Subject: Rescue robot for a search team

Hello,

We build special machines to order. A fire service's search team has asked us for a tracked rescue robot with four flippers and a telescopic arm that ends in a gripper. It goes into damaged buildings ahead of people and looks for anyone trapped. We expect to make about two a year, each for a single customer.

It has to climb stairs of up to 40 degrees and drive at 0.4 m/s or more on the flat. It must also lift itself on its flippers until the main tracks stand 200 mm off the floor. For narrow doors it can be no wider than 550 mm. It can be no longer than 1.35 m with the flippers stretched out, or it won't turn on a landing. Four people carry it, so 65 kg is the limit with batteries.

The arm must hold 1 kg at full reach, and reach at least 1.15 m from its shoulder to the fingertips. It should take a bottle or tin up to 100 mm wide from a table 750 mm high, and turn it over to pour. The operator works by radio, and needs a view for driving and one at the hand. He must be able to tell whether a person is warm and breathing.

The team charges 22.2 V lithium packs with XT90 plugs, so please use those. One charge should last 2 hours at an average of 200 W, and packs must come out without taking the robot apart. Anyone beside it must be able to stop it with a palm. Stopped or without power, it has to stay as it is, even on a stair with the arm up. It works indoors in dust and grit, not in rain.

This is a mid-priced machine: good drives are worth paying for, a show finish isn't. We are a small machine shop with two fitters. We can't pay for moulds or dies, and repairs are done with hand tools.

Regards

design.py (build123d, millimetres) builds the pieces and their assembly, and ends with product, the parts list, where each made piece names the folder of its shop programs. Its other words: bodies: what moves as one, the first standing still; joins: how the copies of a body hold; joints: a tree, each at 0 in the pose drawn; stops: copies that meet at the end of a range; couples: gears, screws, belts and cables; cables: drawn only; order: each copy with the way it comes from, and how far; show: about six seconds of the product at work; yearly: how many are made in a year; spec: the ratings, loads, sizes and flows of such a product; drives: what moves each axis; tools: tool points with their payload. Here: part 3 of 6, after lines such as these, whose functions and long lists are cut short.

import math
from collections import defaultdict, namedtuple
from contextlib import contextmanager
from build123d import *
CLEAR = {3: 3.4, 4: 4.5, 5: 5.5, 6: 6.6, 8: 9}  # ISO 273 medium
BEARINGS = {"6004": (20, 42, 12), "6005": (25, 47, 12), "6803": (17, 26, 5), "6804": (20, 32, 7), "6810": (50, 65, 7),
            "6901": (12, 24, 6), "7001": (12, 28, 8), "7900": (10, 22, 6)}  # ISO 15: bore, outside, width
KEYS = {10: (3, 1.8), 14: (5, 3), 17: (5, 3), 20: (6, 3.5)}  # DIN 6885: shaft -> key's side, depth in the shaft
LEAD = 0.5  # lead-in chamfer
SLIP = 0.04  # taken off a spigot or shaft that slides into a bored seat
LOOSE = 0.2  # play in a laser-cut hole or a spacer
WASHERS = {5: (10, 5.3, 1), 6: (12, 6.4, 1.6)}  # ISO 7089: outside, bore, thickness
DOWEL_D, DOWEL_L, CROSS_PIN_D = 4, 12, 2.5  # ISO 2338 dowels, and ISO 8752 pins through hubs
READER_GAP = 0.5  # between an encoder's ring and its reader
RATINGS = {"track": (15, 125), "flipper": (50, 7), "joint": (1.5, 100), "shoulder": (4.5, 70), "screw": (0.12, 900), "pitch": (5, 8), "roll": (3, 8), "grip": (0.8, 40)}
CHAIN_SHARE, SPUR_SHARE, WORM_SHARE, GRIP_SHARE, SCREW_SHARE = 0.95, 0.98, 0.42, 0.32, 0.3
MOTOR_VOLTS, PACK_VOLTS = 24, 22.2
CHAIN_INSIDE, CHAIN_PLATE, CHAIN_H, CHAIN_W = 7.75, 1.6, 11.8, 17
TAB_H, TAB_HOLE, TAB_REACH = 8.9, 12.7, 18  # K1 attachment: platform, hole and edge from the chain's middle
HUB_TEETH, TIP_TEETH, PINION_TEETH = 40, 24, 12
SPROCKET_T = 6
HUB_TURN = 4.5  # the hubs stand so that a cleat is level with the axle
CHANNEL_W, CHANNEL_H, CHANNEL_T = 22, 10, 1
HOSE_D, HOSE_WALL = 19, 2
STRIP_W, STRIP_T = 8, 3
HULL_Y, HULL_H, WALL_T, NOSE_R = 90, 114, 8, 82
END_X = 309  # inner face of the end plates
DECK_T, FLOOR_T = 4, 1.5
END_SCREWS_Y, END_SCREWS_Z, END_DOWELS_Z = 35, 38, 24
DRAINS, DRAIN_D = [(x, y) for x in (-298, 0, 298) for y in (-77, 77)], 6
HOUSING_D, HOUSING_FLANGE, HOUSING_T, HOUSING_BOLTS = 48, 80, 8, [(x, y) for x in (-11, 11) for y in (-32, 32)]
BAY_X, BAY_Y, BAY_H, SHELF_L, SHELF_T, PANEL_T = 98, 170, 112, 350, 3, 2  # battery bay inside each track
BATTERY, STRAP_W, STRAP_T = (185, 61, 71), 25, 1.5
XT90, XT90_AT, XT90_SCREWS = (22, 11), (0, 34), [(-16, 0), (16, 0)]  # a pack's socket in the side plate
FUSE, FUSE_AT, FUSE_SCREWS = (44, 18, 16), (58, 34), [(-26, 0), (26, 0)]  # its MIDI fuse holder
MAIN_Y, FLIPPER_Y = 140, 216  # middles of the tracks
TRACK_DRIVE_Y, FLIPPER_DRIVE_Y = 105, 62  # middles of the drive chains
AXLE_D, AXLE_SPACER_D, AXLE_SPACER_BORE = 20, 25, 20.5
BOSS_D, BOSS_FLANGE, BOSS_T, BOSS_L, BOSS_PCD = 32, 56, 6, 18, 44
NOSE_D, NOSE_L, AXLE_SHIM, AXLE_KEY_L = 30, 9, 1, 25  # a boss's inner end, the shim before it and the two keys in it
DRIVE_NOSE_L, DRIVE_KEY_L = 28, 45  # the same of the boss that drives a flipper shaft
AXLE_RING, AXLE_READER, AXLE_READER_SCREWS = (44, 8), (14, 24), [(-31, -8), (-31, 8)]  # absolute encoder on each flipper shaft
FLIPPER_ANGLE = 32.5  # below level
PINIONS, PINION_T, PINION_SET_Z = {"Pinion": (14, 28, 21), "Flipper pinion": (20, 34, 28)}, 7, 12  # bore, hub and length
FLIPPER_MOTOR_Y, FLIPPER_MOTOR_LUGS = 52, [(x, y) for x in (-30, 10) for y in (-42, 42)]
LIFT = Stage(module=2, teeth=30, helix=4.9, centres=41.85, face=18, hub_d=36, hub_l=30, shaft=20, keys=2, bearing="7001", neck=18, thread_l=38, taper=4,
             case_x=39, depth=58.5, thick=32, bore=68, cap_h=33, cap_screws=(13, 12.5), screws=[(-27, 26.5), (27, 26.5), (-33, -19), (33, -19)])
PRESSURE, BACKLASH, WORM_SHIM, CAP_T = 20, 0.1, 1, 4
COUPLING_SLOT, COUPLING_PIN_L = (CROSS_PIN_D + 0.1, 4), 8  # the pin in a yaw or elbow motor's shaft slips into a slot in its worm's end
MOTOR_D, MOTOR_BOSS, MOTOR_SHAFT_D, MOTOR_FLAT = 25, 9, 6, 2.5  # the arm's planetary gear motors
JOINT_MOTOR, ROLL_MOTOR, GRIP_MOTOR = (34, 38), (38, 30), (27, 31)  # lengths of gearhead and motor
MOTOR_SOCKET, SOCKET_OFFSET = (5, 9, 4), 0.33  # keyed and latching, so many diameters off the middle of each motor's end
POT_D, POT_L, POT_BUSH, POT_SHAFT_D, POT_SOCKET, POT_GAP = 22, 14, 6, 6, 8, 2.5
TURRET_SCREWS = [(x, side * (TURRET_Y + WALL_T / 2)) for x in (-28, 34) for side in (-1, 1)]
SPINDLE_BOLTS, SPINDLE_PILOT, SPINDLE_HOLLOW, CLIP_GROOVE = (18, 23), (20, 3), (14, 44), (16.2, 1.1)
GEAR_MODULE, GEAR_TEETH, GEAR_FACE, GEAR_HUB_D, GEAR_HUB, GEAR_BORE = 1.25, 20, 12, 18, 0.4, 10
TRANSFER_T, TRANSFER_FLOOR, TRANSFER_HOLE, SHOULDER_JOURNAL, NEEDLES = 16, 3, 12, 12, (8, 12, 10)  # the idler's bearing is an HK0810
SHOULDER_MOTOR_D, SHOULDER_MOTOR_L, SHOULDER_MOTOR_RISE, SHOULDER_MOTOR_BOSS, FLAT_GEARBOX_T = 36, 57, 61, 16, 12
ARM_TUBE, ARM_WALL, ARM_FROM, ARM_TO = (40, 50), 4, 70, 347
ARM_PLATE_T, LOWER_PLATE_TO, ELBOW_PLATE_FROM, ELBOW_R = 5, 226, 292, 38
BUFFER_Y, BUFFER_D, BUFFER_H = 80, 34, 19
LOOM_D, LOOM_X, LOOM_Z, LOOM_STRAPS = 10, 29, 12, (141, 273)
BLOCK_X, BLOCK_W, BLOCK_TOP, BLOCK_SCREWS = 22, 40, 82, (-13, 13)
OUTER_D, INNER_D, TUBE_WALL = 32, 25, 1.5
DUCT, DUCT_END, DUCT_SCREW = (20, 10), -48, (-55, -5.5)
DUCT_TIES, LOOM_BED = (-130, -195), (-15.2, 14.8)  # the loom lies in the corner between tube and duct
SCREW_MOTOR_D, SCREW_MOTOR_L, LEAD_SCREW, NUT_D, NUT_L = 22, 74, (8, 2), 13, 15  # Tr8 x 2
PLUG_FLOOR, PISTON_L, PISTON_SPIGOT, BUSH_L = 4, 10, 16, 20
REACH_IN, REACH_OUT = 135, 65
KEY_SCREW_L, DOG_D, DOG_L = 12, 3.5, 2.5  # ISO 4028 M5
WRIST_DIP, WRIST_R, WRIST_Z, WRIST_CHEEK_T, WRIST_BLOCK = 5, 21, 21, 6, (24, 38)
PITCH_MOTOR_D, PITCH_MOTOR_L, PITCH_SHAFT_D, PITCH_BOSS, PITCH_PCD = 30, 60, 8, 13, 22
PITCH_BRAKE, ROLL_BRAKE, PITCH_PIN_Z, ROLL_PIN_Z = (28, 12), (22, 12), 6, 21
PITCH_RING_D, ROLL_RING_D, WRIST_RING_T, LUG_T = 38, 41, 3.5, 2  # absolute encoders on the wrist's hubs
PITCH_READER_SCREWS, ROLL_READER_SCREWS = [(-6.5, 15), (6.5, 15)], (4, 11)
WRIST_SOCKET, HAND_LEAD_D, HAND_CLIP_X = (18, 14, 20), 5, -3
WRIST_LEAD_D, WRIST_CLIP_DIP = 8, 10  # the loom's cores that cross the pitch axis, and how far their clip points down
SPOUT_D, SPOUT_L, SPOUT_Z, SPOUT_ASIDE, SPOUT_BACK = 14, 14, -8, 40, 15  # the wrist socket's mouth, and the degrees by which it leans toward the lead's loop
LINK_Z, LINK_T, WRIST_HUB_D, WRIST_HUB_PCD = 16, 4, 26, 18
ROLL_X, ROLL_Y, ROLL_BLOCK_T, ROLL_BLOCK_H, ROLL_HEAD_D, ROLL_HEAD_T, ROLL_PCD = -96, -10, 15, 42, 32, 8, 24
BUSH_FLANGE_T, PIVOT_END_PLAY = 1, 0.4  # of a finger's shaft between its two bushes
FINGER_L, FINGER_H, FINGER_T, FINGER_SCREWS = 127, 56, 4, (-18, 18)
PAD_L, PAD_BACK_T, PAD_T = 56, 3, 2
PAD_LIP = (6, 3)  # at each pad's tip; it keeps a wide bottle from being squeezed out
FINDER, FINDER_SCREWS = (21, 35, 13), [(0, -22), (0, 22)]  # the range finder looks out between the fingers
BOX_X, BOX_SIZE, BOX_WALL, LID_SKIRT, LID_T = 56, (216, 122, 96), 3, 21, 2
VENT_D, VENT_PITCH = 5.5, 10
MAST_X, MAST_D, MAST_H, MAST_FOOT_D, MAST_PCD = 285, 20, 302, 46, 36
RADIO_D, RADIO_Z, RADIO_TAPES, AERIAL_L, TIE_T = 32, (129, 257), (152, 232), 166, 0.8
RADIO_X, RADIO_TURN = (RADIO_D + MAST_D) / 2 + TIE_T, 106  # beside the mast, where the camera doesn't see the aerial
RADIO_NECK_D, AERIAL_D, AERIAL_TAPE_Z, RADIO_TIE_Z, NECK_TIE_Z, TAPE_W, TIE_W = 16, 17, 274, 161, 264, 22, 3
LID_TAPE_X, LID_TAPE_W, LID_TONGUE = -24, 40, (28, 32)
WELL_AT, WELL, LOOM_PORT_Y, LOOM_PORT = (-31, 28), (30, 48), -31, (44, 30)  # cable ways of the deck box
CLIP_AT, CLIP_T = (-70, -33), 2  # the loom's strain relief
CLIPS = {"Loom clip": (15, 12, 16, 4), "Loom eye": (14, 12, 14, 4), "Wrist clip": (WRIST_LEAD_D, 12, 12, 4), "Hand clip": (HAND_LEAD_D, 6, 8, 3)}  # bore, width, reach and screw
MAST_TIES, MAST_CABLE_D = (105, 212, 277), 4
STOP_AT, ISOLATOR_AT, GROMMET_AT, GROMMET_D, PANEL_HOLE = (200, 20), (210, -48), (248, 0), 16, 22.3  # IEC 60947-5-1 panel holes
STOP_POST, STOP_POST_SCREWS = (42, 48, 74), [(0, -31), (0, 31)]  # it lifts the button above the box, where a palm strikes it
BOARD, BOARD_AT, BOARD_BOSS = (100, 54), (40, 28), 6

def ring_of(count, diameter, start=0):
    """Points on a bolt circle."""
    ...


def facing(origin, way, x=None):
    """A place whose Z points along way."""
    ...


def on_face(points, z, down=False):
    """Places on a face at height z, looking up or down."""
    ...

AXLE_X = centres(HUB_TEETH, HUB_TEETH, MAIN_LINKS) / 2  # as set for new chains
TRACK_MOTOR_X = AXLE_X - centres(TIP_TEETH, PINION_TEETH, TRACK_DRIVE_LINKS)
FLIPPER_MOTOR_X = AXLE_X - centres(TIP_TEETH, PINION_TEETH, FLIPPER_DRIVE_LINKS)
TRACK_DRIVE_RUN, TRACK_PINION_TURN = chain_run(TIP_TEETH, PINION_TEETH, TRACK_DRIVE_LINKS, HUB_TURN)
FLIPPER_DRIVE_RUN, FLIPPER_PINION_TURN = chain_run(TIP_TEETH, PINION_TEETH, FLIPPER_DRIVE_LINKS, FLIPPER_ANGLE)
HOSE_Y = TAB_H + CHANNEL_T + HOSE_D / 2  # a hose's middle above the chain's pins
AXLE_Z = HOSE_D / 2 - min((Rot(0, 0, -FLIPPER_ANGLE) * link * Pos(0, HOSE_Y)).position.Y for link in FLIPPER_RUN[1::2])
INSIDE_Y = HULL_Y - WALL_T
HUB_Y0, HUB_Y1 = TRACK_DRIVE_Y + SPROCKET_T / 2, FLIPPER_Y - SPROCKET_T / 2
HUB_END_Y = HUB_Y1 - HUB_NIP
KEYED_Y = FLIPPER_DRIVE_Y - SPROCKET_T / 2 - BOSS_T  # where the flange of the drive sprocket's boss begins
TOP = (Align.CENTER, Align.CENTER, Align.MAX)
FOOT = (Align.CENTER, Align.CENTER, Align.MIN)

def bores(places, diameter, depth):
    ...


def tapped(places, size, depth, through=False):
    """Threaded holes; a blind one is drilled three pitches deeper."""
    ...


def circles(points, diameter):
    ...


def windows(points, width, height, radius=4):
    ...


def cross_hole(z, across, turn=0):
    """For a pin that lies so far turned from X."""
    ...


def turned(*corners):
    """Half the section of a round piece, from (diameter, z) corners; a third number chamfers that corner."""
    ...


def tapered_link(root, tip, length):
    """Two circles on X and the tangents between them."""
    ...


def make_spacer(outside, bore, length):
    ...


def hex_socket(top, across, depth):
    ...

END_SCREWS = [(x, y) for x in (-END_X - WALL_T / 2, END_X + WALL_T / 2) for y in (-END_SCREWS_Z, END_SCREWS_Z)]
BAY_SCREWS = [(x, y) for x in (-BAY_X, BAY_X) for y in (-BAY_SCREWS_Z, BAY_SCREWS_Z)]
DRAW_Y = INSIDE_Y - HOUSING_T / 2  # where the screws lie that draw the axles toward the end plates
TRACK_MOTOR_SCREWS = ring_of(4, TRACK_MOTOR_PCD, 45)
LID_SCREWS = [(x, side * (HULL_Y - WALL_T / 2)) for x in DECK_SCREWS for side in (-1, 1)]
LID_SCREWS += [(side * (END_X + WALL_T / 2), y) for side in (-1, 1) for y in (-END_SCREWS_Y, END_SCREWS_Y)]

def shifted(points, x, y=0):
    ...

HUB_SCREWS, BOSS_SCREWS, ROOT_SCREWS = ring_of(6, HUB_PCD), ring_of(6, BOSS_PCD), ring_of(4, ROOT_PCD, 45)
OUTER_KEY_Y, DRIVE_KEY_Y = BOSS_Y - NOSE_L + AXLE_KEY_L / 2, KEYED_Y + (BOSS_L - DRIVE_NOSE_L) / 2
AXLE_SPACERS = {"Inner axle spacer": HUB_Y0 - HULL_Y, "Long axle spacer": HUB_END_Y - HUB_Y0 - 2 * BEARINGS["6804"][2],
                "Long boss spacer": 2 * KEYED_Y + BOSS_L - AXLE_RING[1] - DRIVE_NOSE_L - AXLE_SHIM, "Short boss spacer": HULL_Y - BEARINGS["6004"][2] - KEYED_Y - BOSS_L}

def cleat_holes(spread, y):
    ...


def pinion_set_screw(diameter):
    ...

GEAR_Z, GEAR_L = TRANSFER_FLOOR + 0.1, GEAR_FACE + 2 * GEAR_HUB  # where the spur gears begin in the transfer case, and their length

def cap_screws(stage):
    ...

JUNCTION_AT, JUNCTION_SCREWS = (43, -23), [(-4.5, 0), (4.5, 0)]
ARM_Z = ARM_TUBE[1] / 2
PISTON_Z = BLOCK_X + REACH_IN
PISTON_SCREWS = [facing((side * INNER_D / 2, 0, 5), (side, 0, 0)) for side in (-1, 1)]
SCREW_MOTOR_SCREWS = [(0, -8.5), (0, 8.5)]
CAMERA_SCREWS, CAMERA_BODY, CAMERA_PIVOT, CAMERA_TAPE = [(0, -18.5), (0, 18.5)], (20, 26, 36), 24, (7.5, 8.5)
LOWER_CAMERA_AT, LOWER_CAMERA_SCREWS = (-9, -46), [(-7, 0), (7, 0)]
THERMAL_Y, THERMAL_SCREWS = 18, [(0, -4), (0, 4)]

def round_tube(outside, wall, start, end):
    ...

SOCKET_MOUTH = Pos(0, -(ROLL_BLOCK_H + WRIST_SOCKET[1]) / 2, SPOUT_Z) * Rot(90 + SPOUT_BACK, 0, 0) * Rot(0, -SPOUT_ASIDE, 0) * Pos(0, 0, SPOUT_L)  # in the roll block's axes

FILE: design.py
def make_pad():
    with BuildPart() as pad:
        with BuildSketch():
            with Locations((PAD_L / 2 - FINGER_L, 0)):
                RectangleRounded(PAD_L, FINGER_H - 1, 2)
        extrude(amount=PAD_T)
    return pad.part


def make_pad_lip():
    with BuildPart() as lip:
        with BuildSketch():
            with Locations((PAD_LIP[0] / 2 - FINGER_L, 0)):
                RectangleRounded(PAD_LIP[0], FINGER_H - 1, 2)
        extrude(amount=PAD_LIP[1])
    return lip.part


# ---- The arm's bought units

def make_gearhead(diameter, length, boss, shaft, holes):
    """A planetary gearhead behind the face z = 0."""
    with BuildPart() as gearhead:
        revolve(turned((shaft + 0.2, -6), (shaft + 0.2, 2), (boss, 2), (boss, 0), (diameter, 0, LEAD), (diameter, -length, LEAD), (0, -length), (0, -6)))
        bores(on_face(holes, 0), 3, 6)
    return gearhead.part


def motor_socket(place):
    """Its mouth looks along the place's Z; a rib keys it."""
    deep, wide, high = MOTOR_SOCKET
    with Locations(place):
        Box(deep, wide, high, align=FOOT)
    with Locations(place * Pos(0, 0, high)):
        Box(deep - 1.6, wide - 1.6, 2, align=TOP, mode=Mode.SUBTRACT)
    with Locations(place * Pos(deep / 2 - 1, 0, high)):
        Box(1, 1, 2, align=TOP)


def make_motor_can(diameter, start, length, socket=None):
    """socket: its place, if that isn't on the end."""
    end = -start - length
    with BuildPart() as can:
        revolve(turned((0, -start), (diameter, -start), (diameter, end + 2, 1), (0.4 * diameter, end + 2), (0.4 * diameter, end, LEAD), (0, end)))
        motor_socket(socket or facing((SOCKET_OFFSET * diameter, 0, end + 2), (0, 0, -1), (1, 0, 0)))
    return can.part


def make_pitch_motor():
    """With its spring-applied brake."""
    with BuildPart() as motor:
        revolve(turned((0, -PITCH_MOTOR_L / 2), (PITCH_MOTOR_D, -PITCH_MOTOR_L / 2), (PITCH_MOTOR_D, -PITCH_MOTOR_L, LEAD), (0, -PITCH_MOTOR_L)))
        add(make_motor_can(PITCH_BRAKE[0], PITCH_MOTOR_L, PITCH_BRAKE[1]))
    return motor.part


def make_roll_motor():
    """With its spring-applied brake. Its socket looks down, clear of the wrist block at full pitch."""
    back, (across, long) = -sum(ROLL_MOTOR), ROLL_BRAKE
    with BuildPart() as motor:
        add(make_motor_can(MOTOR_D, *ROLL_MOTOR, facing((0, 1 - MOTOR_D / 2, -ROLL_MOTOR[0] - MOTOR_SOCKET[0]), (0, -1, 0), (0, 0, 1))))
        revolve(turned((0, back + 2), (across, back + 2), (across, back - long, LEAD), (0, back - long)))
    return motor.part


def make_motor_shaft(diameter, length):
    with BuildPart() as shaft:
        revolve(turned((0, -6), (diameter, -6), (diameter, length, 0.3), (0, length)))
        with Locations((diameter / 2 - 0.5, 0, length)):
            Box(2, diameter, 11, align=(Align.MIN, Align.CENTER, Align.MAX), mode=Mode.SUBTRACT)
    return shaft.part


def make_pinned_shaft(diameter, length, hole):
    """An output shaft with a cross hole so far from the motor's face."""
    with BuildPart() as shaft:
        revolve(turned((0, -6), (diameter, -6), (diameter, length, 0.3), (0, length)))
        cross_hole(hole, diameter)
    return shaft.part


def make_joint_motor_shaft():
    """With the pin that drives the worm."""
    with BuildPart() as shaft:
        revolve(turned((0, -6), (MOTOR_SHAFT_D, -6), (MOTOR_SHAFT_D, 20, 0.3), (0, 20)))
        with Locations(facing((0, 0, CAP_T + WORM_SHIM + COUPLING_SLOT[1] / 2), (1, 0, 0))):
            Cylinder(CROSS_PIN_D / 2, COUPLING_PIN_L)
    return shaft.part


def make_flat_gearbox():
    """The output looks to +Z; the motor stands on its back, further along +X."""
    with BuildPart() as gearbox:
        with BuildSketch():
            with Locations((SHOULDER_MOTOR_RISE / 2, 0)):
                RectangleRounded(SHOULDER_MOTOR_RISE + 35, 34, 4)
            circles(cap_screws(LIFT), CLEAR[3])
        extrude(amount=-FLAT_GEARBOX_T)
        Cylinder(SHOULDER_MOTOR_BOSS / 2, 3, align=FOOT)
        bores(on_face([(0, 0)], 3), SHOULDER_JOURNAL + LOOSE, 9)
    return gearbox.part


def make_shoulder_motor():
    with BuildPart() as motor:
        with Locations((SHOULDER_MOTOR_RISE, 0, 0)):
            add(make_motor_can(SHOULDER_MOTOR_D, FLAT_GEARBOX_T, SHOULDER_MOTOR_L))
        with Locations((SHOULDER_MOTOR_RISE, SHOULDER_MOTOR_D / 2, -FLAT_GEARBOX_T - SHOULDER_MOTOR_L + 16), (SHOULDER_MOTOR_RISE, -SHOULDER_MOTOR_D / 2, -FLAT_GEARBOX_T - SHOULDER_MOTOR_L + 16)):
            Box(14, 6, 5, mode=Mode.SUBTRACT)  # air slots
    return motor.part


def make_shoulder_motor_shaft():
    """With its square-ended key."""
    side, sunk = KEYS[GEAR_BORE]
    end = CAP_T + GEAR_L
    with BuildPart() as shaft:
        revolve(turned((0, -6), (SHOULDER_JOURNAL, -6), (SHOULDER_JOURNAL, CAP_T), (GEAR_BORE, CAP_T), (GEAR_BORE, end, 0.3), (0, end)))
        with Locations((GEAR_BORE / 2 - sunk, 0, CAP_T + GEAR_L / 2)):
            Box(side, side, GEAR_FACE, align=(Align.MIN, Align.CENTER, Align.CENTER))
    return shaft.part


def make_screw_motor():
    """Gear motor with a thrust bearing for its lead screw."""
    with BuildPart() as motor:
        revolve(turned((LEAD_SCREW[0] + 0.2, -6), (LEAD_SCREW[0] + 0.2, 0), (SCREW_MOTOR_D, 0, LEAD), (SCREW_MOTOR_D, -SCREW_MOTOR_L, 1.5), (0, -SCREW_MOTOR_L), (0, -6)))
        bores(on_face(SCREW_MOTOR_SCREWS, 0), 3, 6)
    return motor.part


def make_lead_screw():
    with BuildPart() as screw:
        end = PISTON_Z + PISTON_L + REACH_OUT + NUT_L - BLOCK_X + PLUG_FLOOR + 3
        revolve(turned((0, -6), (LEAD_SCREW[0], -6), (LEAD_SCREW[0], end, 1), (0, end)))
    return screw.part


def make_lead_nut():
    """The piston's screws reach into its two cross holes."""
    with BuildPart() as nut:
        add(make_spacer(NUT_D - SLIP, LEAD_SCREW[0] + 0.1, NUT_L))
        bores(PISTON_SCREWS, 3.1, INNER_D / 2)
    return nut.part


def make_pot():
    """The bush points to -Z."""
    with BuildPart() as pot:
        revolve(turned((POT_SHAFT_D + 0.1, -POT_BUSH), (10, -POT_BUSH), (10, 0), (POT_D, 0, LEAD), (POT_D, POT_L, 1), (0, POT_L), (0, 4), (POT_SHAFT_D + 0.1, 4)))
        with Locations(*[(POT_D / 2 + 1, y, 9) for y in (-4, 0, 4)]):
            Box(6, 2, 1)  # terminals
    return pot.part


def make_pot_shaft():
    with BuildPart() as shaft:
        revolve(turned((0, 4), (0, -POT_BUSH - POT_GAP - POT_SOCKET), (POT_SHAFT_D, -POT_BUSH - POT_GAP - POT_SOCKET, 0.4), (POT_SHAFT_D, 4)))
    return shaft.part


def make_flanged_bush(bore, length, flange):
    """The flange lies above z = 0."""
    with BuildPart() as bush:
        revolve(turned((bore + 0.03, BUSH_FLANGE_T - length), (bore + 2, BUSH_FLANGE_T - length, 0.3), (bore + 2, 0), (flange, 0), (flange, BUSH_FLANGE_T), (bore + 0.03, BUSH_FLANGE_T)))
    return bush.part


def make_washer(outside, bore, thick):
    with BuildPart() as washer:
        revolve(turned((bore, 0), (outside, 0), (outside, thick), (bore, thick)))
    return washer.part


def make_dowel(diameter, length):
    with BuildPart() as dowel:
        revolve(turned((0, 0), (diameter, 0, LEAD), (diameter, length, LEAD), (0, length)))
    return dowel.part


def make_circlip():
    with BuildPart() as clip:
        with BuildSketch():
            Circle(10.4)
            with Locations((10.5, -3.2), (10.5, 3.2)):
                Circle(2.2)
                Circle(0.85, mode=Mode.SUBTRACT)
            Circle(CLIP_GROOVE[0] / 2, mode=Mode.SUBTRACT)
            Rectangle(14, 2, align=(Align.MIN, Align.CENTER), mode=Mode.SUBTRACT)
        extrude(amount=1)
    return clip.part


def make_buffer():
    with BuildPart() as buffer:
        revolve(turned((0, -8), (4, -8), (4, 0), (BUFFER_D, 0), (BUFFER_D - 2, BUFFER_H, 3), (0, BUFFER_H)))
    return buffer.part


def make_loom_strap():
    """Round the upper arm and the loom behind it."""
    x, y, back = ARM_TUBE[0] / 2, ARM_Z + ARM_PLATE_T, LOOM_X + LOOM_D / 2 + 0.5
    with BuildPart() as strap:
        with BuildSketch():
            room = Polygon((-x, -y), (x, -y), (back, LOOM_Z - 14), (back, LOOM_Z + 14), (x, y), (-x, y), align=None)
            offset(amount=TIE_T)
            add(room, mode=Mode.SUBTRACT)
        extrude(amount=10, both=True)
    return strap.part


def make_loom_saddle():
    """A loop of tape, stuck to the upper arm's back at x = 0."""
    half = LOOM_X - ARM_TUBE[0] / 2
    with BuildPart() as saddle:
        with BuildSketch():
            with Locations((half, LOOM_Z)):
                RectangleRounded(2 * half, 3 * LOOM_D, 5)
                RectangleRounded(2 * (half - TIE_T), 3 * LOOM_D - 2 * TIE_T, 5 - TIE_T, mode=Mode.SUBTRACT)
        extrude(amount=10, both=True)
    return saddle.part


def make_band(room, width, over=0):
    """A tie or tape round the outline room; over: the thickness of what lies under it."""
    with BuildPart() as band:
        with BuildSketch():
            add(offset(room, over + TIE_T, mode=Mode.PRIVATE))
            add(offset(room, over, mode=Mode.PRIVATE) if over else room, mode=Mode.SUBTRACT)
        extrude(amount=width)
    return band.part


def make_duct_tie():
    """Round the outer tube, the duct on it and the loom beside them."""
    corner, bed, loom = Vector(DUCT[0] / 2, OUTER_D / 2 + DUCT[1]), Vector(*LOOM_BED), LOOM_D / 2 + LOOSE
    far = Vector(-corner.X, corner.Y)
    touch = lambda line, radius, way: (line.normalized() * radius).rotate(Axis.Z, way * math.degrees(math.acos(radius / line.length)))
    with BuildSketch() as room:
        add(tapered_link(OUTER_D / 2, loom, bed.length), rotation=math.degrees(math.atan2(bed.Y, bed.X)))
        Polygon((0, 0), touch(corner, OUTER_D / 2, -1), corner, far, bed + touch(far - bed, loom, 1), bed, align=None)
    return make_band(room.sketch, TIE_W)


def make_motor_tie():
    """Round the grip motor and its lead."""
    return make_band(tapered_link(MOTOR_D / 2, 1.7, MOTOR_D / 2 + 1.7), TIE_W)


def make_camera_tape():
    with BuildSketch() as room:
        Rectangle(*CAMERA_BODY[:2])
    return make_band(room.sketch, CAMERA_TAPE[1])


def make_key_screw():
    with BuildPart() as screw:
        revolve(turned((0, -KEY_SCREW_L), (DOG_D, -KEY_SCREW_L, 0.2), (DOG_D, DOG_L - KEY_SCREW_L), (5, DOG_L - KEY_SCREW_L, 0.4), (5, 0), (0, 0)))
        hex_socket(0, 2.5, 2.2)
    return screw.part


def make_camera_foot():
    with BuildPart() as foot:
        Box(14, 44, 1.5, align=FOOT)
        with Locations((0, -13.75, 0), (0, 13.75, 0)):
            Box(10, 1.5, 28, align=FOOT)
        bores(on_face(CAMERA_SCREWS, 1.5), CLEAR[3], 1.5)
    return foot.part


def make_camera():
    """It looks to -X, and tilts about Y in its foot."""
    with BuildPart() as camera:
        Box(*CAMERA_BODY)
        fillet(camera.edges().filter_by(Axis.X), 2)
        with BuildSketch(Plane.YZ.offset(-10)):
            Circle(7)
        extrude(amount=-15)
        bores([facing((-25, 0, 0), (-1, 0, 0))], 9, 1.5)
    return camera.part


def make_hand_camera():
    """It looks to -X; its lug lies on z = 0."""
    with BuildPart() as camera:
        with Locations((13, 0, 0)):
            Box(14, 17, 17, align=FOOT)
        Box(14, 8, 2, align=FOOT)
        with BuildSketch(Plane.YZ.offset(6)):
            with Locations((0, 10.5)):
                Circle(5.5)
        extrude(amount=-2.5)
        bores(on_face([(0, 0)], 2), CLEAR[3], 2)
    return camera.part


def make_gas_probe():
    """It hangs to -Y from its lug."""
    with BuildPart() as probe:
        with BuildSketch():
            SlotCenterPoint((0, -2.5), (0, 0), 8)
        extrude(amount=2)
        with BuildSketch(Plane.XZ.offset(6)):
            with Locations((0, 6.3)):
                Circle(4.5)
        extrude(amount=48)
        bores(on_face([(0, 0)], 2), CLEAR[3], 2)
    return probe.part


def make_lower_camera():
    """It looks to -X; z = 0 lies on its mounting face."""
    with BuildPart() as camera:
        with Locations((6, 0, 0)):
            Box(42, 20, 20, align=TOP)
        fillet(camera.edges().filter_by(Axis.Z).group_by(Axis.X)[-1].sort_by(Axis.Y)[0], 14)
        bores([facing((-15, 0, -10), (-1, 0, 0))], 12, 2)
        bores(on_face(LOWER_CAMERA_SCREWS, 0), 3, 6)
    return camera.part

def make_range_finder():
    """It looks to +Z; its lugs lie on z = 0."""
    with BuildPart() as finder:
        Box(*FINDER, align=FOOT)
        fillet(finder.edges().filter_by(Axis.Z), 3)
        with BuildSketch():
            SlotCenterPoint((0, 0), FINDER_SCREWS[1], 8)
            circles(FINDER_SCREWS, CLEAR[3])
        extrude(amount=LUG_T)
        bores(on_face([(0, -8), (0, 8)], FINDER[2]), 11, 2)
    return finder.part


def make_pitch_reader():
    """It lies on the wrist block's front, in that block's axes; its head faces the ring."""
    (x, y), high = PITCH_READER_SCREWS[1], WRIST_BLOCK[0] - PITCH_RING_D / 2 - READER_GAP
    with BuildPart() as reader:
        with Locations((0, y)):
            Box(2 * (x + 3.5), 7, LUG_T, align=FOOT)
        with Locations((LINK_Z - READER_GAP, y + 3.5)):
            Box(5.5, y + 9, high, align=(Align.MAX, Align.MAX, Align.MIN))
        bores(on_face(PITCH_READER_SCREWS, LUG_T), CLEAR[3], LUG_T)
    return reader.part


def roll_block_screws(way, lug=0):
    """On its top (1) or its underside (-1)."""
    return [facing((0, way * (ROLL_BLOCK_H / 2 + lug), z), (0, way, 0)) for z in ROLL_READER_SCREWS]


def make_roll_reader():
    """In the roll block's axes; its head overhangs the ring."""
    with BuildPart() as reader:
        with Locations((0, ROLL_BLOCK_H / 2, 0)):
            Box(8, LUG_T, ROLL_BLOCK_T, align=(Align.CENTER, Align.MIN, Align.MIN))
        with Locations((0, ROLL_BLOCK_H / 2, ROLL_BLOCK_T - 0.5)):
            Box(16, 6, WRIST_RING_T + 1.5, align=(Align.CENTER, Align.MIN, Align.MIN))
        bores(roll_block_screws(1, LUG_T), CLEAR[3], LUG_T)
    return reader.part


def make_wrist_socket():
    """In the roll block's axes. The wrist's lead is plugged into its leaning spout; the leads of roll motor, reader and hand leave it sideways."""
    wide, high, long = WRIST_SOCKET
    with BuildPart() as socket:
        with Locations((0, -ROLL_BLOCK_H / 2, 0)):
            Box(10, LUG_T, ROLL_BLOCK_T, align=(Align.CENTER, Align.MAX, Align.MIN))
            Box(wide, high, long, align=(Align.CENTER, Align.MAX, Align.MAX))
        with Locations(SOCKET_MOUTH):
            Cylinder(SPOUT_D / 2, SPOUT_L, align=TOP)
        bores([SOCKET_MOUTH], WRIST_LEAD_D + 3, 5)
        with Locations(SOCKET_MOUTH * Pos(WRIST_LEAD_D / 2 + 1.5, 0)):
            Box(2, 2, 5, align=TOP)  # the key
        bores(roll_block_screws(-1, LUG_T), CLEAR[3], LUG_T)
    return socket.part


def make_thermal_camera():
    """It looks to -X; z = 0 lies on its mounting face, with a tab round the origin."""
    with BuildPart() as camera:
        with BuildSketch():
            with Locations((-32, 22)):
                RectangleRounded(40, 68, 4)
        extrude(amount=16)
        with Locations((-4, 0, 0)):
            Box(22, 18, 2, align=FOOT)
        bores([facing((-52, 12, 8), (-1, 0, 0))], 11, 2)
        bores(on_face(THERMAL_SCREWS, 2), CLEAR[3], 2)
    return camera.part


def make_junction_block():
    """Latching plugs for the shoulder's motor and potentiometer; its flange lies on z = 0."""
    with BuildPart() as block:
        Box(20, 10, 2, align=FOOT)
        with Locations((24, 0, 0)):
            Box(28, 24, 22, align=FOOT)
        bores([facing((38, y, z), (1, 0, 0)) for y in (-6, 6) for z in (6, 16)], 7, 6)
        bores(on_face(JUNCTION_SCREWS, 2), CLEAR[3], 2)
    return block.part


# ---- Deck, floor, electrics and mast

# bought modules: size, and places on the floor or in the deck box
MODULES = {"Power driver": ((52, 74, 20), [(212, -20), (-212, 20)]), "Contactor": ((44, 56, 38), [(276, -42)]), "Fuse block": ((44, 60, 30), [(276, 18)]),
           "Converter": ((44, 60, 22), [(-276, 30)]), "Arm driver": ((42, 48, 17), [(x, -31) for x in (-16, 32, 80, 128)]), "Video server": ((56, 50, 24), [(127, 28)])}
IN_BOX = ("Arm driver", "Video server")
BOARD_SCREWS = [(x * (BOARD[0] / 2 - 4), y * (BOARD[1] / 2 - 4)) for x in (-1, 1) for y in (-1, 1)]
MAST_SCREWS, CLIP_SCREW = ring_of(4, MAST_PCD, 45), (CLIP_AT[0], CLIP_AT[1] - CLIPS["Loom clip"][2])
AERIAL_Z, AERIAL_THREAD = RADIO_Z[1] - RADIO_Z[0] + 14, 12
MAST_SOCKET, HEAD_R, HEAD_X, MAST_CABLE_X = 24, 16, 20, MAST_D / 2 + MAST_CABLE_D + 1


def module_screws(name):
    (length, width, _), _ = MODULES[name]
    return [(side * (length / 2 - 4), side * (width / 2 - 4)) for side in (-1, 1)]


def module_holes(in_box):
    return [hole for name, (_, places) in MODULES.items() if (name in IN_BOX) == in_box for at in places for hole in shifted(module_screws(name), *at)]


def lid_outline():
    with BuildSketch() as outline:
        RectangleRounded(2 * (END_X + WALL_T), 2 * HULL_Y, 2)
    return outline.sketch


def make_deck():
    with BuildPart() as deck:
        with BuildSketch():
            add(lid_outline())
            circles([(-AXLE_X, 0)], POT_D + 12)
            circles([GROMMET_AT, STOP_AT], GROMMET_D)
            circles([ISOLATOR_AT], PANEL_HOLE)
            windows([WELL_AT], WELL[0] + 0.6, WELL[1] + 0.6, 8)
        extrude(amount=DECK_T)
        bores(on_face(LID_SCREWS + shifted(TURRET_SCREWS, -AXLE_X), DECK_T), CLEAR[4], DECK_T)
        tapped(on_face(module_holes(True) + shifted(BOARD_SCREWS, *BOARD_AT), DECK_T), 3, DECK_T, through=True)
        tapped(on_face(shifted(MAST_SCREWS, MAST_X) + shifted(STOP_POST_SCREWS, *STOP_AT) + [CLIP_SCREW], DECK_T), 4, DECK_T, through=True)
    return deck.part


def make_floor():
    with BuildPart() as floor:
        with BuildSketch():
            add(lid_outline())
            circles(LID_SCREWS, CLEAR[4])
            circles(module_holes(False), CLEAR[3])
            circles(DRAINS, DRAIN_D)
        extrude(amount=FLOOR_T)
    return floor.part


def make_stop_post():
    """Open below; its top is as thick as the deck."""
    length, width, height = STOP_POST
    with BuildPart() as post:
        with BuildSketch():
            RectangleRounded(length, width, 6)
        extrude(amount=height)
        chamfer(post.edges().group_by(Axis.Z)[-1], 1.5)
        with BuildSketch():
            SlotCenterPoint((0, 0), STOP_POST_SCREWS[1], 14)
            circles(STOP_POST_SCREWS, CLEAR[4])
        extrude(amount=DECK_T)
        with BuildSketch():
            RectangleRounded(length - 2 * BOX_WALL, width - 2 * BOX_WALL, 3)
        extrude(amount=height - DECK_T, mode=Mode.SUBTRACT)
        bores(on_face([(0, 0)], height), PANEL_HOLE, DECK_T)
    return post.part


def vents(length, lowest):
    """A staggered field of holes in a wall, below the lid's skirt."""
    columns, rows = int(length / VENT_PITCH) - 2, range(lowest, BOX_SIZE[2] - LID_SKIRT - 2, VENT_PITCH // 2 + 2)
    with BuildSketch() as field:
        with Locations(*[((column - (columns - 1 - row % 2) / 2) * VENT_PITCH, z) for row, z in enumerate(rows) for column in range(columns - row % 2)]):
            Circle(VENT_D / 2)
    return field.sketch


def make_deck_box():
    length, width, height = BOX_SIZE
    bosses = shifted(BOARD_SCREWS, BOARD_AT[0] - BOX_X, BOARD_AT[1])
    with BuildPart() as box:
        with BuildSketch():
            RectangleRounded(length, width, 6)
        extrude(amount=height)
        with BuildSketch(Plane.XY.offset(BOX_WALL)):
            RectangleRounded(length - 2 * BOX_WALL, width - 2 * BOX_WALL, 3)
        extrude(amount=height, mode=Mode.SUBTRACT)
        with Locations(*on_face(bosses, BOX_WALL)):
            Cylinder(3.5, BOARD_BOSS, align=FOOT)
        bores(on_face(bosses + shifted(module_holes(True), -BOX_X), BOX_WALL + BOARD_BOSS), CLEAR[3], BOX_WALL + BOARD_BOSS)
        with BuildSketch():  # a collar locates the box, and guards the cables from the deck's edge
            with Locations(*shifted([WELL_AT], -BOX_X)):
                RectangleRounded(*WELL, 8)
        extrude(amount=-DECK_T - 1)
        with BuildSketch(Plane.XY.offset(BOX_WALL)):
            with Locations(*shifted([WELL_AT], -BOX_X)):
                RectangleRounded(WELL[0] - 4, WELL[1] - 4, 6)
        extrude(amount=-height, mode=Mode.SUBTRACT)
        with BuildSketch(Plane.YZ.offset(BOX_WALL - length / 2)):
            with Locations((LOOM_PORT_Y, BOX_WALL + 1)):
                RectangleRounded(*LOOM_PORT, 6, align=(Align.CENTER, Align.MIN))
        extrude(amount=-BOX_WALL, mode=Mode.SUBTRACT)
        extrude(Plane.XZ * vents(length, 10), amount=width / 2, both=True, mode=Mode.SUBTRACT)
        extrude(Plane.YZ * vents(width, 45), amount=length / 2, both=True, mode=Mode.SUBTRACT)
    return box.part


def make_box_lid():
    """z = 0 lies on the box's rim."""
    length, width, _ = BOX_SIZE
    with BuildPart() as lid:
        with BuildSketch(Plane.XY.offset(LID_T)):
            RectangleRounded(length + 2 * LID_T + 0.6, width + 2 * LID_T + 0.6, 6.3 + LID_T)
        extrude(amount=-LID_T - LID_SKIRT)
        fillet(lid.edges().group_by(Axis.Z)[-1], 2)
        with BuildSketch():
            RectangleRounded(length + 0.6, width + 0.6, 6.3)
        extrude(amount=-LID_SKIRT, mode=Mode.SUBTRACT)
        for side in (-1, 1):  # a tongue beside the tape leads it onto each long wall
            with BuildSketch(Plane.XZ.offset(side * (width / 2 + 0.3))):
                with Locations((LID_TAPE_X + (LID_TAPE_W + LID_TONGUE[0]) / 2 + 1, -LID_SKIRT)):
                    RectangleRounded(LID_TONGUE[0], LID_TONGUE[1], 4, align=(Align.CENTER, Align.MAX))
                    Rectangle(LID_TONGUE[0], 10)
            extrude(amount=side * LID_T)
    return lid.part


def make_lid_tape():
    """Over the lid and down both walls."""
    wall, skirt, drop = BOX_SIZE[1] / 2, BOX_SIZE[1] / 2 + LID_T + 0.3, LID_SKIRT + 14
    with BuildPart() as tape:
        with BuildSketch(Plane.YZ):
            inside = [(wall, -drop), (wall, -LID_SKIRT - 3), (skirt, -LID_SKIRT), (skirt, LID_T)]
            outside = [(y + 0.5, z + 0.5 * (z > 0)) for y, z in inside]
            Polygon(*inside, *[(-y, z) for y, z in inside[::-1] + outside], *outside[::-1], align=None)
        extrude(amount=LID_TAPE_W / 2, both=True)
    return tape.part


def make_control_board():
    with BuildPart() as board:
        with BuildSketch():
            RectangleRounded(*BOARD, 2)
            circles(BOARD_SCREWS, 3.2)
        extrude(amount=1.6)
    return board.part


def make_mast():
    with BuildPart() as mast:
        round_tube(MAST_D, TUBE_WALL, 0, MAST_H - 4)
    return mast.part


def make_mast_foot():
    with BuildPart() as foot:
        revolve(turned((14, 0), (MAST_FOOT_D, 0), (MAST_FOOT_D, 4, LEAD), (28, 4), (28, 4 + MAST_SOCKET, 1), (MAST_D + 0.1, 4 + MAST_SOCKET, LEAD), (MAST_D + 0.1, 4), (14, 4)))
        bores(on_face(MAST_SCREWS, 4), CLEAR[4], 4)
        tapped([facing((14, 0, 18), (1, 0, 0))], 4, 14, through=True)
    return foot.part


def make_mast_head():
    """It carries the driving camera behind the mast's end."""
    with BuildPart() as head:
        with BuildSketch():
            Circle(HEAD_R)
            with Locations((HEAD_X, 0)):
                RectangleRounded(16, 46, 3)
            circles([(0, 0)], MAST_D + LOOSE)
        extrude(amount=WALL_T)
        tapped(on_face(shifted(CAMERA_SCREWS, HEAD_X), WALL_T), 3, WALL_T, through=True)
        tapped([facing((0, -HEAD_R, WALL_T / 2), (0, -1, 0))], 4, HEAD_R, through=True)
    return head.part


def make_radio_band(diameter, width, over=0):
    """Round the radio, at the origin, and the mast, on +X."""
    return make_band(tapered_link(diameter / 2, MAST_D / 2, RADIO_X), width, over)


def make_aerial_tape():
    with BuildSketch() as room:
        Circle(AERIAL_D / 2)
    return make_band(room.sketch, TAPE_W)


def make_mast_plug():
    bore = MAST_D - 2 * TUBE_WALL + 0.05
    with BuildPart() as plug:
        revolve(turned((0, -8), (bore, -8, 1), (bore, 0), (MAST_D, 0), (MAST_D, 2, 1), (0, 2)))
    return plug.part


def make_radio():
    length = RADIO_Z[1] - RADIO_Z[0]
    with BuildPart() as radio:
        revolve(turned((0, 0), (RADIO_D - 8, 0), (RADIO_D, 10), (RADIO_D, length, 2), (RADIO_NECK_D, length), (RADIO_NECK_D, AERIAL_Z), (AERIAL_THREAD, AERIAL_Z), (AERIAL_THREAD, AERIAL_Z + 10), (0, AERIAL_Z + 10)))
    return radio.part


def make_aerial():
    top = AERIAL_Z + AERIAL_L
    with BuildPart() as aerial:
        revolve(turned((0, AERIAL_Z), (AERIAL_D, AERIAL_Z), (AERIAL_D, AERIAL_Z + 54), (12, AERIAL_Z + 60), (10, top, 2), (0, top)))
        bores(on_face([(0, 0)], AERIAL_Z, down=True), AERIAL_THREAD, 12)
    return aerial.part


def make_module(name):
    """A base with two screw holes, under its case or heat sink and two rows of terminals."""
    length, width, height = MODULES[name][0]
    with BuildPart() as module:
        Box(length, width, 3, align=FOOT)
        Box(length - 2, width - 18, height, align=FOOT)
        with Locations((0, width / 2 - 5, 0), (0, 5 - width / 2, 0)):
            Box(length - 20, 8, 13, align=FOOT)
        bores(on_face(module_screws(name), 3), CLEAR[3], 3)
    return module.part


def make_battery():
    with BuildPart() as battery:
        Box(*BATTERY, align=FOOT)
        fillet(battery.edges(), 3)
    return battery.part


def make_battery_socket():
    """Its flange lies on z = 0, in the battery bay; its body passes through the side plate."""
    with BuildPart() as socket:
        with BuildSketch():
            SlotOverall(XT90[0] + 19, XT90[1] + 2)
            circles(XT90_SCREWS, CLEAR[3])
        extrude(amount=2)
        with BuildSketch():
            RectangleRounded(*XT90, 2)
        extrude(amount=-WALL_T - 8)
        extrude(xt90_nose().moved(Pos(0, 0, 2)), amount=-10, mode=Mode.SUBTRACT)
    return socket.part


def xt90_nose():
    """Two cut corners key it."""
    with BuildSketch() as nose:
        Rectangle(XT90[0] - 2, XT90[1] - 2)
        chamfer(nose.vertices().group_by(Axis.X)[0], 3)
    return nose.sketch


def make_battery_plug():
    """In its socket's axes."""
    with BuildPart() as plug:
        with BuildSketch(Plane.XY.offset(2)):
            RectangleRounded(*XT90, 2)
        extrude(amount=18)
        extrude(xt90_nose().moved(Pos(0, 0, 2)), amount=-9.5)
    return plug.part


def make_pack_fuse():
    with BuildPart() as holder:
        Box(*FUSE, align=FOOT)
        fillet(holder.edges().group_by(Axis.Z)[-1], 2)
        with BuildSketch():
            SlotOverall(FUSE[0] + 17, 9)
            circles(FUSE_SCREWS, CLEAR[3])
        extrude(amount=2)
    return holder.part


def make_battery_strap():
    """Round the battery and the shelf under it."""
    with BuildPart() as strap:
        with BuildSketch(Plane.YZ):
            with Locations((0, (BATTERY[2] - SHELF_T) / 2)):
                RectangleRounded(BATTERY[1] + 2 * STRAP_T, BATTERY[2] + SHELF_T + 2 * STRAP_T, STRAP_T)
                Rectangle(BATTERY[1], BATTERY[2] + SHELF_T, mode=Mode.SUBTRACT)
        extrude(amount=STRAP_W / 2, both=True)
    return strap.part


def make_switch_head(stem, knob, high):
    """The part of a 22 mm panel switch that goes in from above: bezel, stem and knob."""
    with BuildPart() as head:
        revolve(turned((0, -DECK_T - 10), (22, -DECK_T - 10), (22, 0), (29, 0), (29, 8, 1), (stem, 8), (stem, high - 12), (knob, high - 12), (knob, high, 3), (0, high)))
    return head.part


def make_switch_block():
    """Its contact block, which screws on from below."""
    with BuildPart() as block:
        Box(30, 36, 34, align=TOP)
        bores(on_face([(0, 0)], 0), 22, 12)
    return block.part


def make_grommet():
    bore, hole = GROMMET_D - 4, GROMMET_D
    with BuildPart() as grommet:
        revolve(turned((bore, -DECK_T - 2), (hole - 1, -DECK_T - 2), (hole + 1.5, -DECK_T), (hole, -DECK_T), (hole, 0), (hole + 5, 0), (hole + 5, 2, 1), (bore, 2)))
    return grommet.part


def make_clip(name):
    """A P-clip with its screw at the origin; its tab lies on z = 0, and the cables pass along X."""
    bore, wide, reach, screw = CLIPS[name]
    with BuildPart() as clip:
        with BuildSketch(Plane.YZ):
            with Locations((reach, 0)):
                Rectangle(reach + wide / 2, CLIP_T, align=(Align.MAX, Align.MIN))
            with Locations((reach, bore / 2 + CLIP_T)):
                Circle(bore / 2 + CLIP_T)
                Circle(bore / 2, mode=Mode.SUBTRACT)
        extrude(amount=wide / 2, both=True)
        bores(on_face([(0, 0)], CLIP_T), CLEAR[screw], CLIP_T)
    return clip.part


def make_cable_tie():
    """Round the mast and the camera's cable behind it."""
    return make_band(tapered_link(MAST_D / 2, MAST_CABLE_D / 2 + 0.5, MAST_CABLE_X), TIE_W)


# ---- Where each copy lies, what it moves with, and the order in which it is fitted

PLACES, BODIES = defaultdict(list), defaultdict(list, hull=[])
JOINTS, JOINS, COUPLES, DRIVES, FASTENERS = [], [], [], [], {}
STEPS = [[]]  # the order of assembly, and above it the groups that are being built aside
UP, DOWN, FLIP = (0, 0, 1), (0, 0, -1), Rot(180, 0, 0)
SCREW_NORMS = {"Cap screw": "ISO4762", "Button screw": "ISO7380", "Flat screw": "ISO10642", "Set screw": "ISO4026", "Hex bolt": "ISO4017"}


def point(place, x=0, y=0, z=0):
    return [round(v, 3) for v in (place * Pos(x, y, z)).position]


def direction(place, way=UP):
    return [round(v, 6) + 0 for v in (place * Pos(*way)).position - place.position]


def lay(piece, place, body):
    """Adds a copy and gives its name."""
    PLACES[piece].append(place)
    BODIES[body].append(f"{piece}-{len(PLACES[piece])}")
    return BODIES[body][-1]


def step(names, place, way=UP, travel=40):
    STEPS[-1].append({"put": names, "from": direction(place, way), "travel": travel} if STEPS[-1] else {"put": names})


def put(piece, place, body, way=UP, travel=40):
    """Fits one copy, which comes from way in its own axes."""
    name = lay(piece, place, body)
    step([name], place, way, travel)
    return name


def put_all(piece, places, body, way=UP, travel=40):
    """Fits copies; those that come the same way go in one step."""
    names, batches = [lay(piece, place, body) for place in places], defaultdict(list)
    for name, place in zip(names, places):
        batches[tuple(round(v, 4) for v in direction(place, way))].append((name, place))
    for batch in batches.values():
        step([name for name, _ in batch], batch[0][1], way, travel)
    return names


def put_unit(parts, place, way=UP, travel=40):
    """Fits the (piece, body) parts of a bought unit together."""
    names = [lay(piece, place, body) for piece, body in parts]
    step(names, place, way, travel)
    return names


def wind(piece, place, body):
    name = lay(piece, place, body)
    STEPS[-1].append({"put": [name], "in_place": "wound"} if STEPS[-1] else {"put": [name]})
    return name


@contextmanager
def aside(name, place, way=UP, travel=100):
    """What is fitted inside is built on the bench, and then goes on as one."""
    STEPS.append([])
    yield
    steps = STEPS.pop()
    STEPS[-1].append({"group": name, "steps": steps})
    STEPS[-1].append({"put": ["@" + name], "from": direction(place, way), "travel": travel})


def screws(kind, size, length, base, places, body, across=None):
    """Screws without a lock nut are set in medium thread locker, except those of the side panels and those that set a chain.
    across: the way, in the base's axes, by which screws with little room above them reach their holes."""
    piece, first = f"{kind} M{size}x{length}", len(STEPS[-1])
    FASTENERS[piece] = {"bought": f"{SCREW_NORMS[kind]} M{size}x{length}", "finish": "steel" if kind == "Hex bolt" else "blackened steel"}
    names = put_all(piece, [base * place for place in places], body, UP, length + (2 if across else 20))
    for done in STEPS[-1][first:] if across else []:
        travel = done.pop("travel")
        done["path"] = [[round(travel * v, 3) for v in done.pop("from")], direction(base, across)]
    return names


def nuts(size, base, places, body, way=UP):
    FASTENERS[f"Lock nut M{size}"] = {"bought": f"ISO10511 M{size}", "finish": "steel"}
    put_all(f"Lock nut M{size}", [base * place for place in places], body, way, 15)


def clamp_bolts(size, base, points, z):
    """Hexagon heads on washers, which a spanner reaches behind the tracks."""
    FASTENERS[f"Washer M{size}"] = {"bought": f"ISO7089 M{size}", "finish": "steel"}
    put_all(f"Washer M{size}", [base * place for place in on_face(points, z)], "hull", UP, 15)
    screws("Hex bolt", size, 20, base, on_face(points, z + WASHERS[size][2]), "hull")


def press(*pairs):
    JOINS.extend([a, b, "press"] for a, b in pairs)


def dowels(places, body, seat):
    """places: at each dowel's inner end."""
    FASTENERS["Dowel"] = {"bought": f"ISO2338 {DOWEL_D}x{DOWEL_L}", "finish": "steel"}
    press(*[(dowel, seat) for dowel in put_all("Dowel", places, body, UP, 20)])


def cross_pin(length, place, z, body, hub):
    """Along the place's X, through a hub and its shaft."""
    piece = f"Spring pin {CROSS_PIN_D}x{length}"
    FASTENERS[piece] = {"bought": f"slotted spring pin ISO 8752 {CROSS_PIN_D} x {length}, heavy duty", "material": "spring steel", "finish": "blackened steel"}
    press((put(piece, place * facing((0, 0, z), (1, 0, 0), (0, 0, 1)), body, UP, length + 8), hub))


def fit_clip(name, place, length, body):
    """length: that of its screw."""
    put(name, place, body)
    screws("Button screw", CLIPS[name][3], length, place, on_face([(0, 0)], CLIP_T), body)


def bearing(number, place, shaft_body, housing_body, way=UP):
    """Gives the names of its inner and outer ring. In the running gear the inner rings slide on, and end screws clamp them between spacers."""
    rings = [(f"Bearing {number} inner ring", shaft_body), (f"Bearing {number} outer ring", housing_body)]
    sizes = " x ".join(map(str, BEARINGS[number]))
    name = f"angular contact ball bearing {number} A5, {sizes}" if number[0] == "7" else f"sealed ball bearing 6810 2RS, {sizes}" if number == "6810" else f"BEARING {number}"
    FASTENERS.update({piece: {"bought": name, "material": "steel", "finish": "steel"} for piece, _ in rings})
    return put_unit(rings, place, way, 20)


def key(shaft, length, place, body, count=1, form="A", way=(1, 0, 0)):
    """A second key lies opposite the first."""
    side, sunk = KEYS[shaft]
    piece = f"{'Key' if form == 'A' else 'Square key'} {side}x{length}"
    FASTENERS[piece] = {"bought": f"parallel key DIN6885 {form} {side} x {side} x {length}", "material": "steel C45", "finish": "steel"}
    put_all(piece, [place * Rot(0, 0, 180 * k) * Pos(shaft / 2 - sunk, 0, 0) for k in range(count)], body, way, length + 4 if way == UP else 10)


def hinge(name, on, place, span=None, moves=None):
    JOINTS.append({"name": name, "type": "hinge", "on": on, "moves": moves or name, "at": point(place), "axis": direction(place), **({"range": span} if span else {})})


def chain_couple(follows, drive, wheels, chain):
    COUPLES.append({"follows": follows, "drive": drive, "between": wheels, "belt": chain})


def drive(joint, by, motor, ratio=1, share=1, limit=1.25, lead=None, brake=False):
    """limit: the driver's current limit, in rated currents. lead: that of a lead screw."""
    torque, rpm = RATINGS[motor]
    rated = torque * ratio * share * (2000 * math.pi / lead if lead else 1)
    speed = rpm / 60 / ratio * (lead or 360) * PACK_VOLTS / MOTOR_VOLTS
    DRIVES.append({"joint": joint, "by": by, "rated": round(rated, 1), "peak": round(limit * rated, 1), "speed": round(speed), **({"brake": True} if brake else {})})


# The chassis is the same after half a turn: the left track is driven at the rear, the right one at the front.
HULL = Pos(0, 0, AXLE_Z)
HALVES = {"left": HULL * Rot(90, 0, 0), "right": HULL * Rot(0, 0, 180) * Rot(90, 0, 0)}  # Y up, Z out of that side
DRIVEN_END, OTHER = {"left": "rear", "right": "front"}, {"left": "right", "right": "left", "front": "rear", "rear": "front"}
AXLES = {DRIVEN_END[side]: half * Pos(AXLE_X, 0, 0) for side, half in HALVES.items()}
SHAFTS = {end: axle * Rot(0, 0, -FLIPPER_ANGLE) for end, axle in AXLES.items()}  # X along the flippers
PART = {}  # copies that later steps refer to


def fit_pinion(name, place, body):
    pinion = put(name, place, body)
    screws("Set screw", 5, 6, place, pinion_set_screw(PINIONS[name][0] + 12), body)
    return pinion


def fit_side(side):
    """A side plate with its bearings, bulkheads, battery socket, fuse and two gear motors."""
    half, end = HALVES[side], OTHER[DRIVEN_END[side]]
    put("Side plate", half * Pos(0, 0, INSIDE_Y), "hull")
    for axle, turn in ((DRIVEN_END[side], 0), (end, 180)):
        seat = half * Rot(0, 0, turn) * Pos(AXLE_X, 0, INSIDE_Y)
        with aside(f"{axle} {side} housing", seat, DOWN, 40):
            housing = put("Bearing housing", seat, "hull")
            _, outer = bearing("6004", seat * Pos(0, 0, WALL_T - BEARINGS["6004"][2]), f"{axle} flippers", "hull")
            if not turn:
                put("Axle reader", seat, "hull", DOWN)
                screws("Cap screw", 3, 16, seat, on_face(AXLE_READER_SCREWS, KEYED_Y + BOSS_L - AXLE_RING[1] - INSIDE_Y, down=True), "hull")
        press((outer, housing))
        clamp_bolts(6, seat, HOUSING_BOLTS, WALL_T)
    put_all("Bulkhead", [half * facing((way * (BAY_X + WALL_T / 2), 0, HULL_Y), (-way, 0, 0), (0, 0, 1)) for way in (-1, 1)], "hull", (1, 0, 0))
    screws("Button screw", 4, 16, half, on_face(BAY_SCREWS, INSIDE_Y, down=True), "hull")
    socket, fuse = half * Pos(*XT90_AT, HULL_Y), half * Pos(*FUSE_AT, INSIDE_Y) * FLIP
    put("Battery socket", socket, "hull")
    put("Pack fuse", fuse, "hull")
    screws("Button screw", 3, 8, socket, on_face(XT90_SCREWS, 2), "hull")
    screws("Button screw", 3, 8, fuse, on_face(FUSE_SCREWS, 2), "hull")

    body, face = f"{end} flipper pinion", half * Pos(-FLIPPER_MOTOR_X, 0, FLIPPER_MOTOR_Y) * Rot(0, 0, 180)
    spindle = face * Rot(0, 0, 180 + FLIPPER_PINION_TURN)
    with aside(f"{end} flipper drive", face, DOWN):
        motor, shaft = lay("Flipper motor", face, "hull"), lay("Flipper motor shaft", spindle, body)
        step([motor, shaft], face)
        PART[end, "pinion"] = fit_pinion("Flipper pinion", spindle * Pos(0, 0, FLIPPER_DRIVE_Y - FLIPPER_MOTOR_Y), body)
    clamp_bolts(6, face, FLIPPER_MOTOR_LUGS, HULL_Y - FLIPPER_MOTOR_Y)
    hinge(body, "hull", face)
    drive(f"{end} flippers", [motor, shaft], "flipper", TIP_TEETH / PINION_TEETH, CHAIN_SHARE)

    body, face = f"{side} track pinion", half * Pos(TRACK_MOTOR_X, 0, INSIDE_Y)
    spindle = face * Rot(0, 0, 180 + TRACK_PINION_TURN)
    motor, shaft = lay("Track motor", face, "hull"), lay("Track motor shaft", spindle, body)
    step([motor, shaft], face, DOWN, 60)
    clamp_bolts(5, face, TRACK_MOTOR_SCREWS, WALL_T)
    PART[side, "pinion"] = fit_pinion("Pinion", spindle * Pos(0, 0, TRACK_DRIVE_Y - INSIDE_Y), body)
    hinge(body, "hull", face)
    drive(f"{side} track", [motor, shaft], "track", TIP_TEETH / PINION_TEETH, CHAIN_SHARE, limit=2, brake=True)


def fit_flipper_shaft(end):
    body, axis = f"{end} flippers", SHAFTS[end]
    boss = axis * FLIP * Pos(0, 0, KEYED_Y)
    with aside(f"{end} shaft", HALVES["right"], UP, 260):
        put("Flipper shaft", axis, body)
        key(AXLE_D, DRIVE_KEY_L, axis * Pos(0, 0, -DRIVE_KEY_Y), body, 2)
        put("Axle shim", boss * Pos(0, 0, -DRIVE_NOSE_L - AXLE_SHIM), body, DOWN, 320)  # changed until the stack matches the hull's width
        put("Long boss spacer", boss * Pos(0, 0, -DRIVE_NOSE_L - AXLE_SHIM - AXLE_SPACERS["Long boss spacer"]), body, DOWN, 320)
        put("Axle encoder ring", axis * Pos(0, 0, KEYED_Y + BOSS_L - AXLE_RING[1]), body, UP, 200)  # clamped in the stack
        put("Short boss spacer", axis * Pos(0, 0, KEYED_Y + BOSS_L), body, UP, 200)
        put("Drive boss", boss, body, UP, 230)
        PART[end, "sprocket"] = put("Small sprocket", boss * Pos(0, 0, BOSS_T), body, UP, 200)
        screws("Button screw", 5, 12, boss, on_face(BOSS_SCREWS, BOSS_T + SPROCKET_T), body)
        put("Short boss spacer", boss * Pos(0, 0, BOSS_L), body, UP, 200)
    hinge(body, "hull", AXLES[end])


def fit_hull():
    fit_side("left")
    ends = [HULL * facing((x * END_X, 0, 0), (x, 0, 0), (0, x, 0)) for x in (-1, 1)]
    for name, end in zip(("front", "rear"), ends):
        with aside(f"{name} end plate", HALVES["right"]):
            plate = put("End plate", end, "hull")
            dowels([end * facing((way * (INSIDE_Y - DOWEL_L / 2), y, WALL_T / 2), (way, 0, 0)) for way in (-1, 1) for y in (-END_DOWELS_Z, END_DOWELS_Z)], "hull", plate)
    screws("Button screw", 4, 16, HALVES["left"], on_face(END_SCREWS, HULL_Y), "hull")
    for end in AXLES:
        fit_flipper_shaft(end)
    with aside("right side", HALVES["right"], UP, 320):
        fit_side("right")
    screws("Button screw", 4, 16, HALVES["right"], on_face(END_SCREWS, HULL_Y), "hull")
    for end in ends:  # these tension the main tracks and set the axles square
        screws("Cap screw", 4, 35, end, on_face([(-DRAW_Y, 0), (DRAW_Y, 0)], WALL_T), "hull")
    for side, half in HALVES.items():
        end = OTHER[DRIVEN_END[side]]
        chain = wind("Flipper drive chain", half * Pos(-AXLE_X, 0, FLIPPER_DRIVE_Y), "hull")
        chain_couple(f"{end} flipper pinion", f"{end} flippers", [PART[end, "pinion"], PART[end, "sprocket"]], chain)


def fit_floor():
    """It comes off downward as a tray, with the fuses and power parts on it, and lays the flipper drives open."""
    floor = HULL * Pos(0, 0, -HULL_H / 2)
    with aside("floor", floor, DOWN):
        put("Floor", floor * Pos(0, 0, -FLOOR_T), "hull")
        for name, (_, places) in MODULES.items():
            if name not in IN_BOX:
                put_all(name, [floor * Pos(*at) for at in places], "hull")
        screws("Button screw", 3, 10, floor, on_face(module_holes(False), -FLOOR_T, down=True), "hull")
        nuts(3, floor, on_face(module_holes(False), 3), "hull")
    screws("Button screw", 4, 10, floor, on_face(LID_SCREWS, -FLOOR_T, down=True), "hull")


def shelf_place(side, way):
    """Above (1) or below (-1) a battery bay; Y runs outward."""
    return HALVES[side] * facing((0, way * BAY_H / 2, 0), (0, way, 0), (-way, 0, 0))


def outward(end, side):
    """The turn from an axle's axes to those whose Z points out of that side."""
    return Location() if DRIVEN_END[side] == end else FLIP


def hub_body(end, side):
    return f"{side} track" if DRIVEN_END[side] == end else f"{side} idler"


def hub_place(end, side, y):
    return AXLES[end] * Rot(0, 0, HUB_TURN) * outward(end, side) * Pos(0, 0, y)


def fit_hub(end, side):
    body, flippers, driven = hub_body(end, side), f"{end} flippers", DRIVEN_END[side] == end
    at, width = lambda y: hub_place(end, side, y), BEARINGS["6804"][2]
    put("Inner axle spacer", at(HULL_Y), flippers, UP, 160)
    with aside(f"{end} {side} hub", at(0), UP, 160):
        hub = put("Track hub", at(HUB_Y0), body)
        rings = [bearing("6804", at(HUB_Y0), flippers, body, DOWN)]
        put("Long axle spacer", at(HUB_Y0 + width), flippers, UP, 120)
        rings.append(bearing("6804", at(HUB_END_Y - width), flippers, body))
        first = put("Drive sprocket" if driven else "Idler hub ring", at(HUB_Y0 - SPROCKET_T), body, DOWN)
        screws("Flat screw", 4, 16, at(0), on_face(HUB_SCREWS, HUB_Y0 - SPROCKET_T, down=True), body)
        put("Short hub ring", at(HUB_Y0), body, UP, 120)
    press(*[(outer, hub) for _, outer in rings])
    hinge(body, "hull", AXLES[end] * Pos(0, 0, (1 if driven else -1) * MAIN_Y))
    if driven:
        chain = wind("Track drive chain", AXLES[end] * Pos(0, 0, TRACK_DRIVE_Y) * Rot(0, 0, 180), "hull")
        chain_couple(f"{side} track pinion", body, [PART[side, "pinion"], first], chain)


def fit_cleats(kind, middle, run, spread, body):
    """Channel, hose and clamp strip on each outer link, screwed from inside the loop."""
    links = [middle * link for link in run[1::2]]
    put_all(f"{kind} cleat channel", [link * Pos(0, TAB_H) for link in links], body, UP, 90)
    put_all(f"{kind} cleat hose", [link * Pos(0, HOSE_Y) for link in links], body, UP, 90)
    put_all(f"{kind} cleat strip", [link * Pos(0, TAB_H + CHANNEL_T + HOSE_WALL + LOOSE + STRIP_T / 2) for link in links], body, UP, 90)
    for hole, way in zip(cleat_holes(spread, TAB_H - CHAIN_PLATE), (-1, 1)):
        screws("Button screw", 4, 8, middle, [link * hole for link in run[1::2]], body, (0, 0, 40 * way))
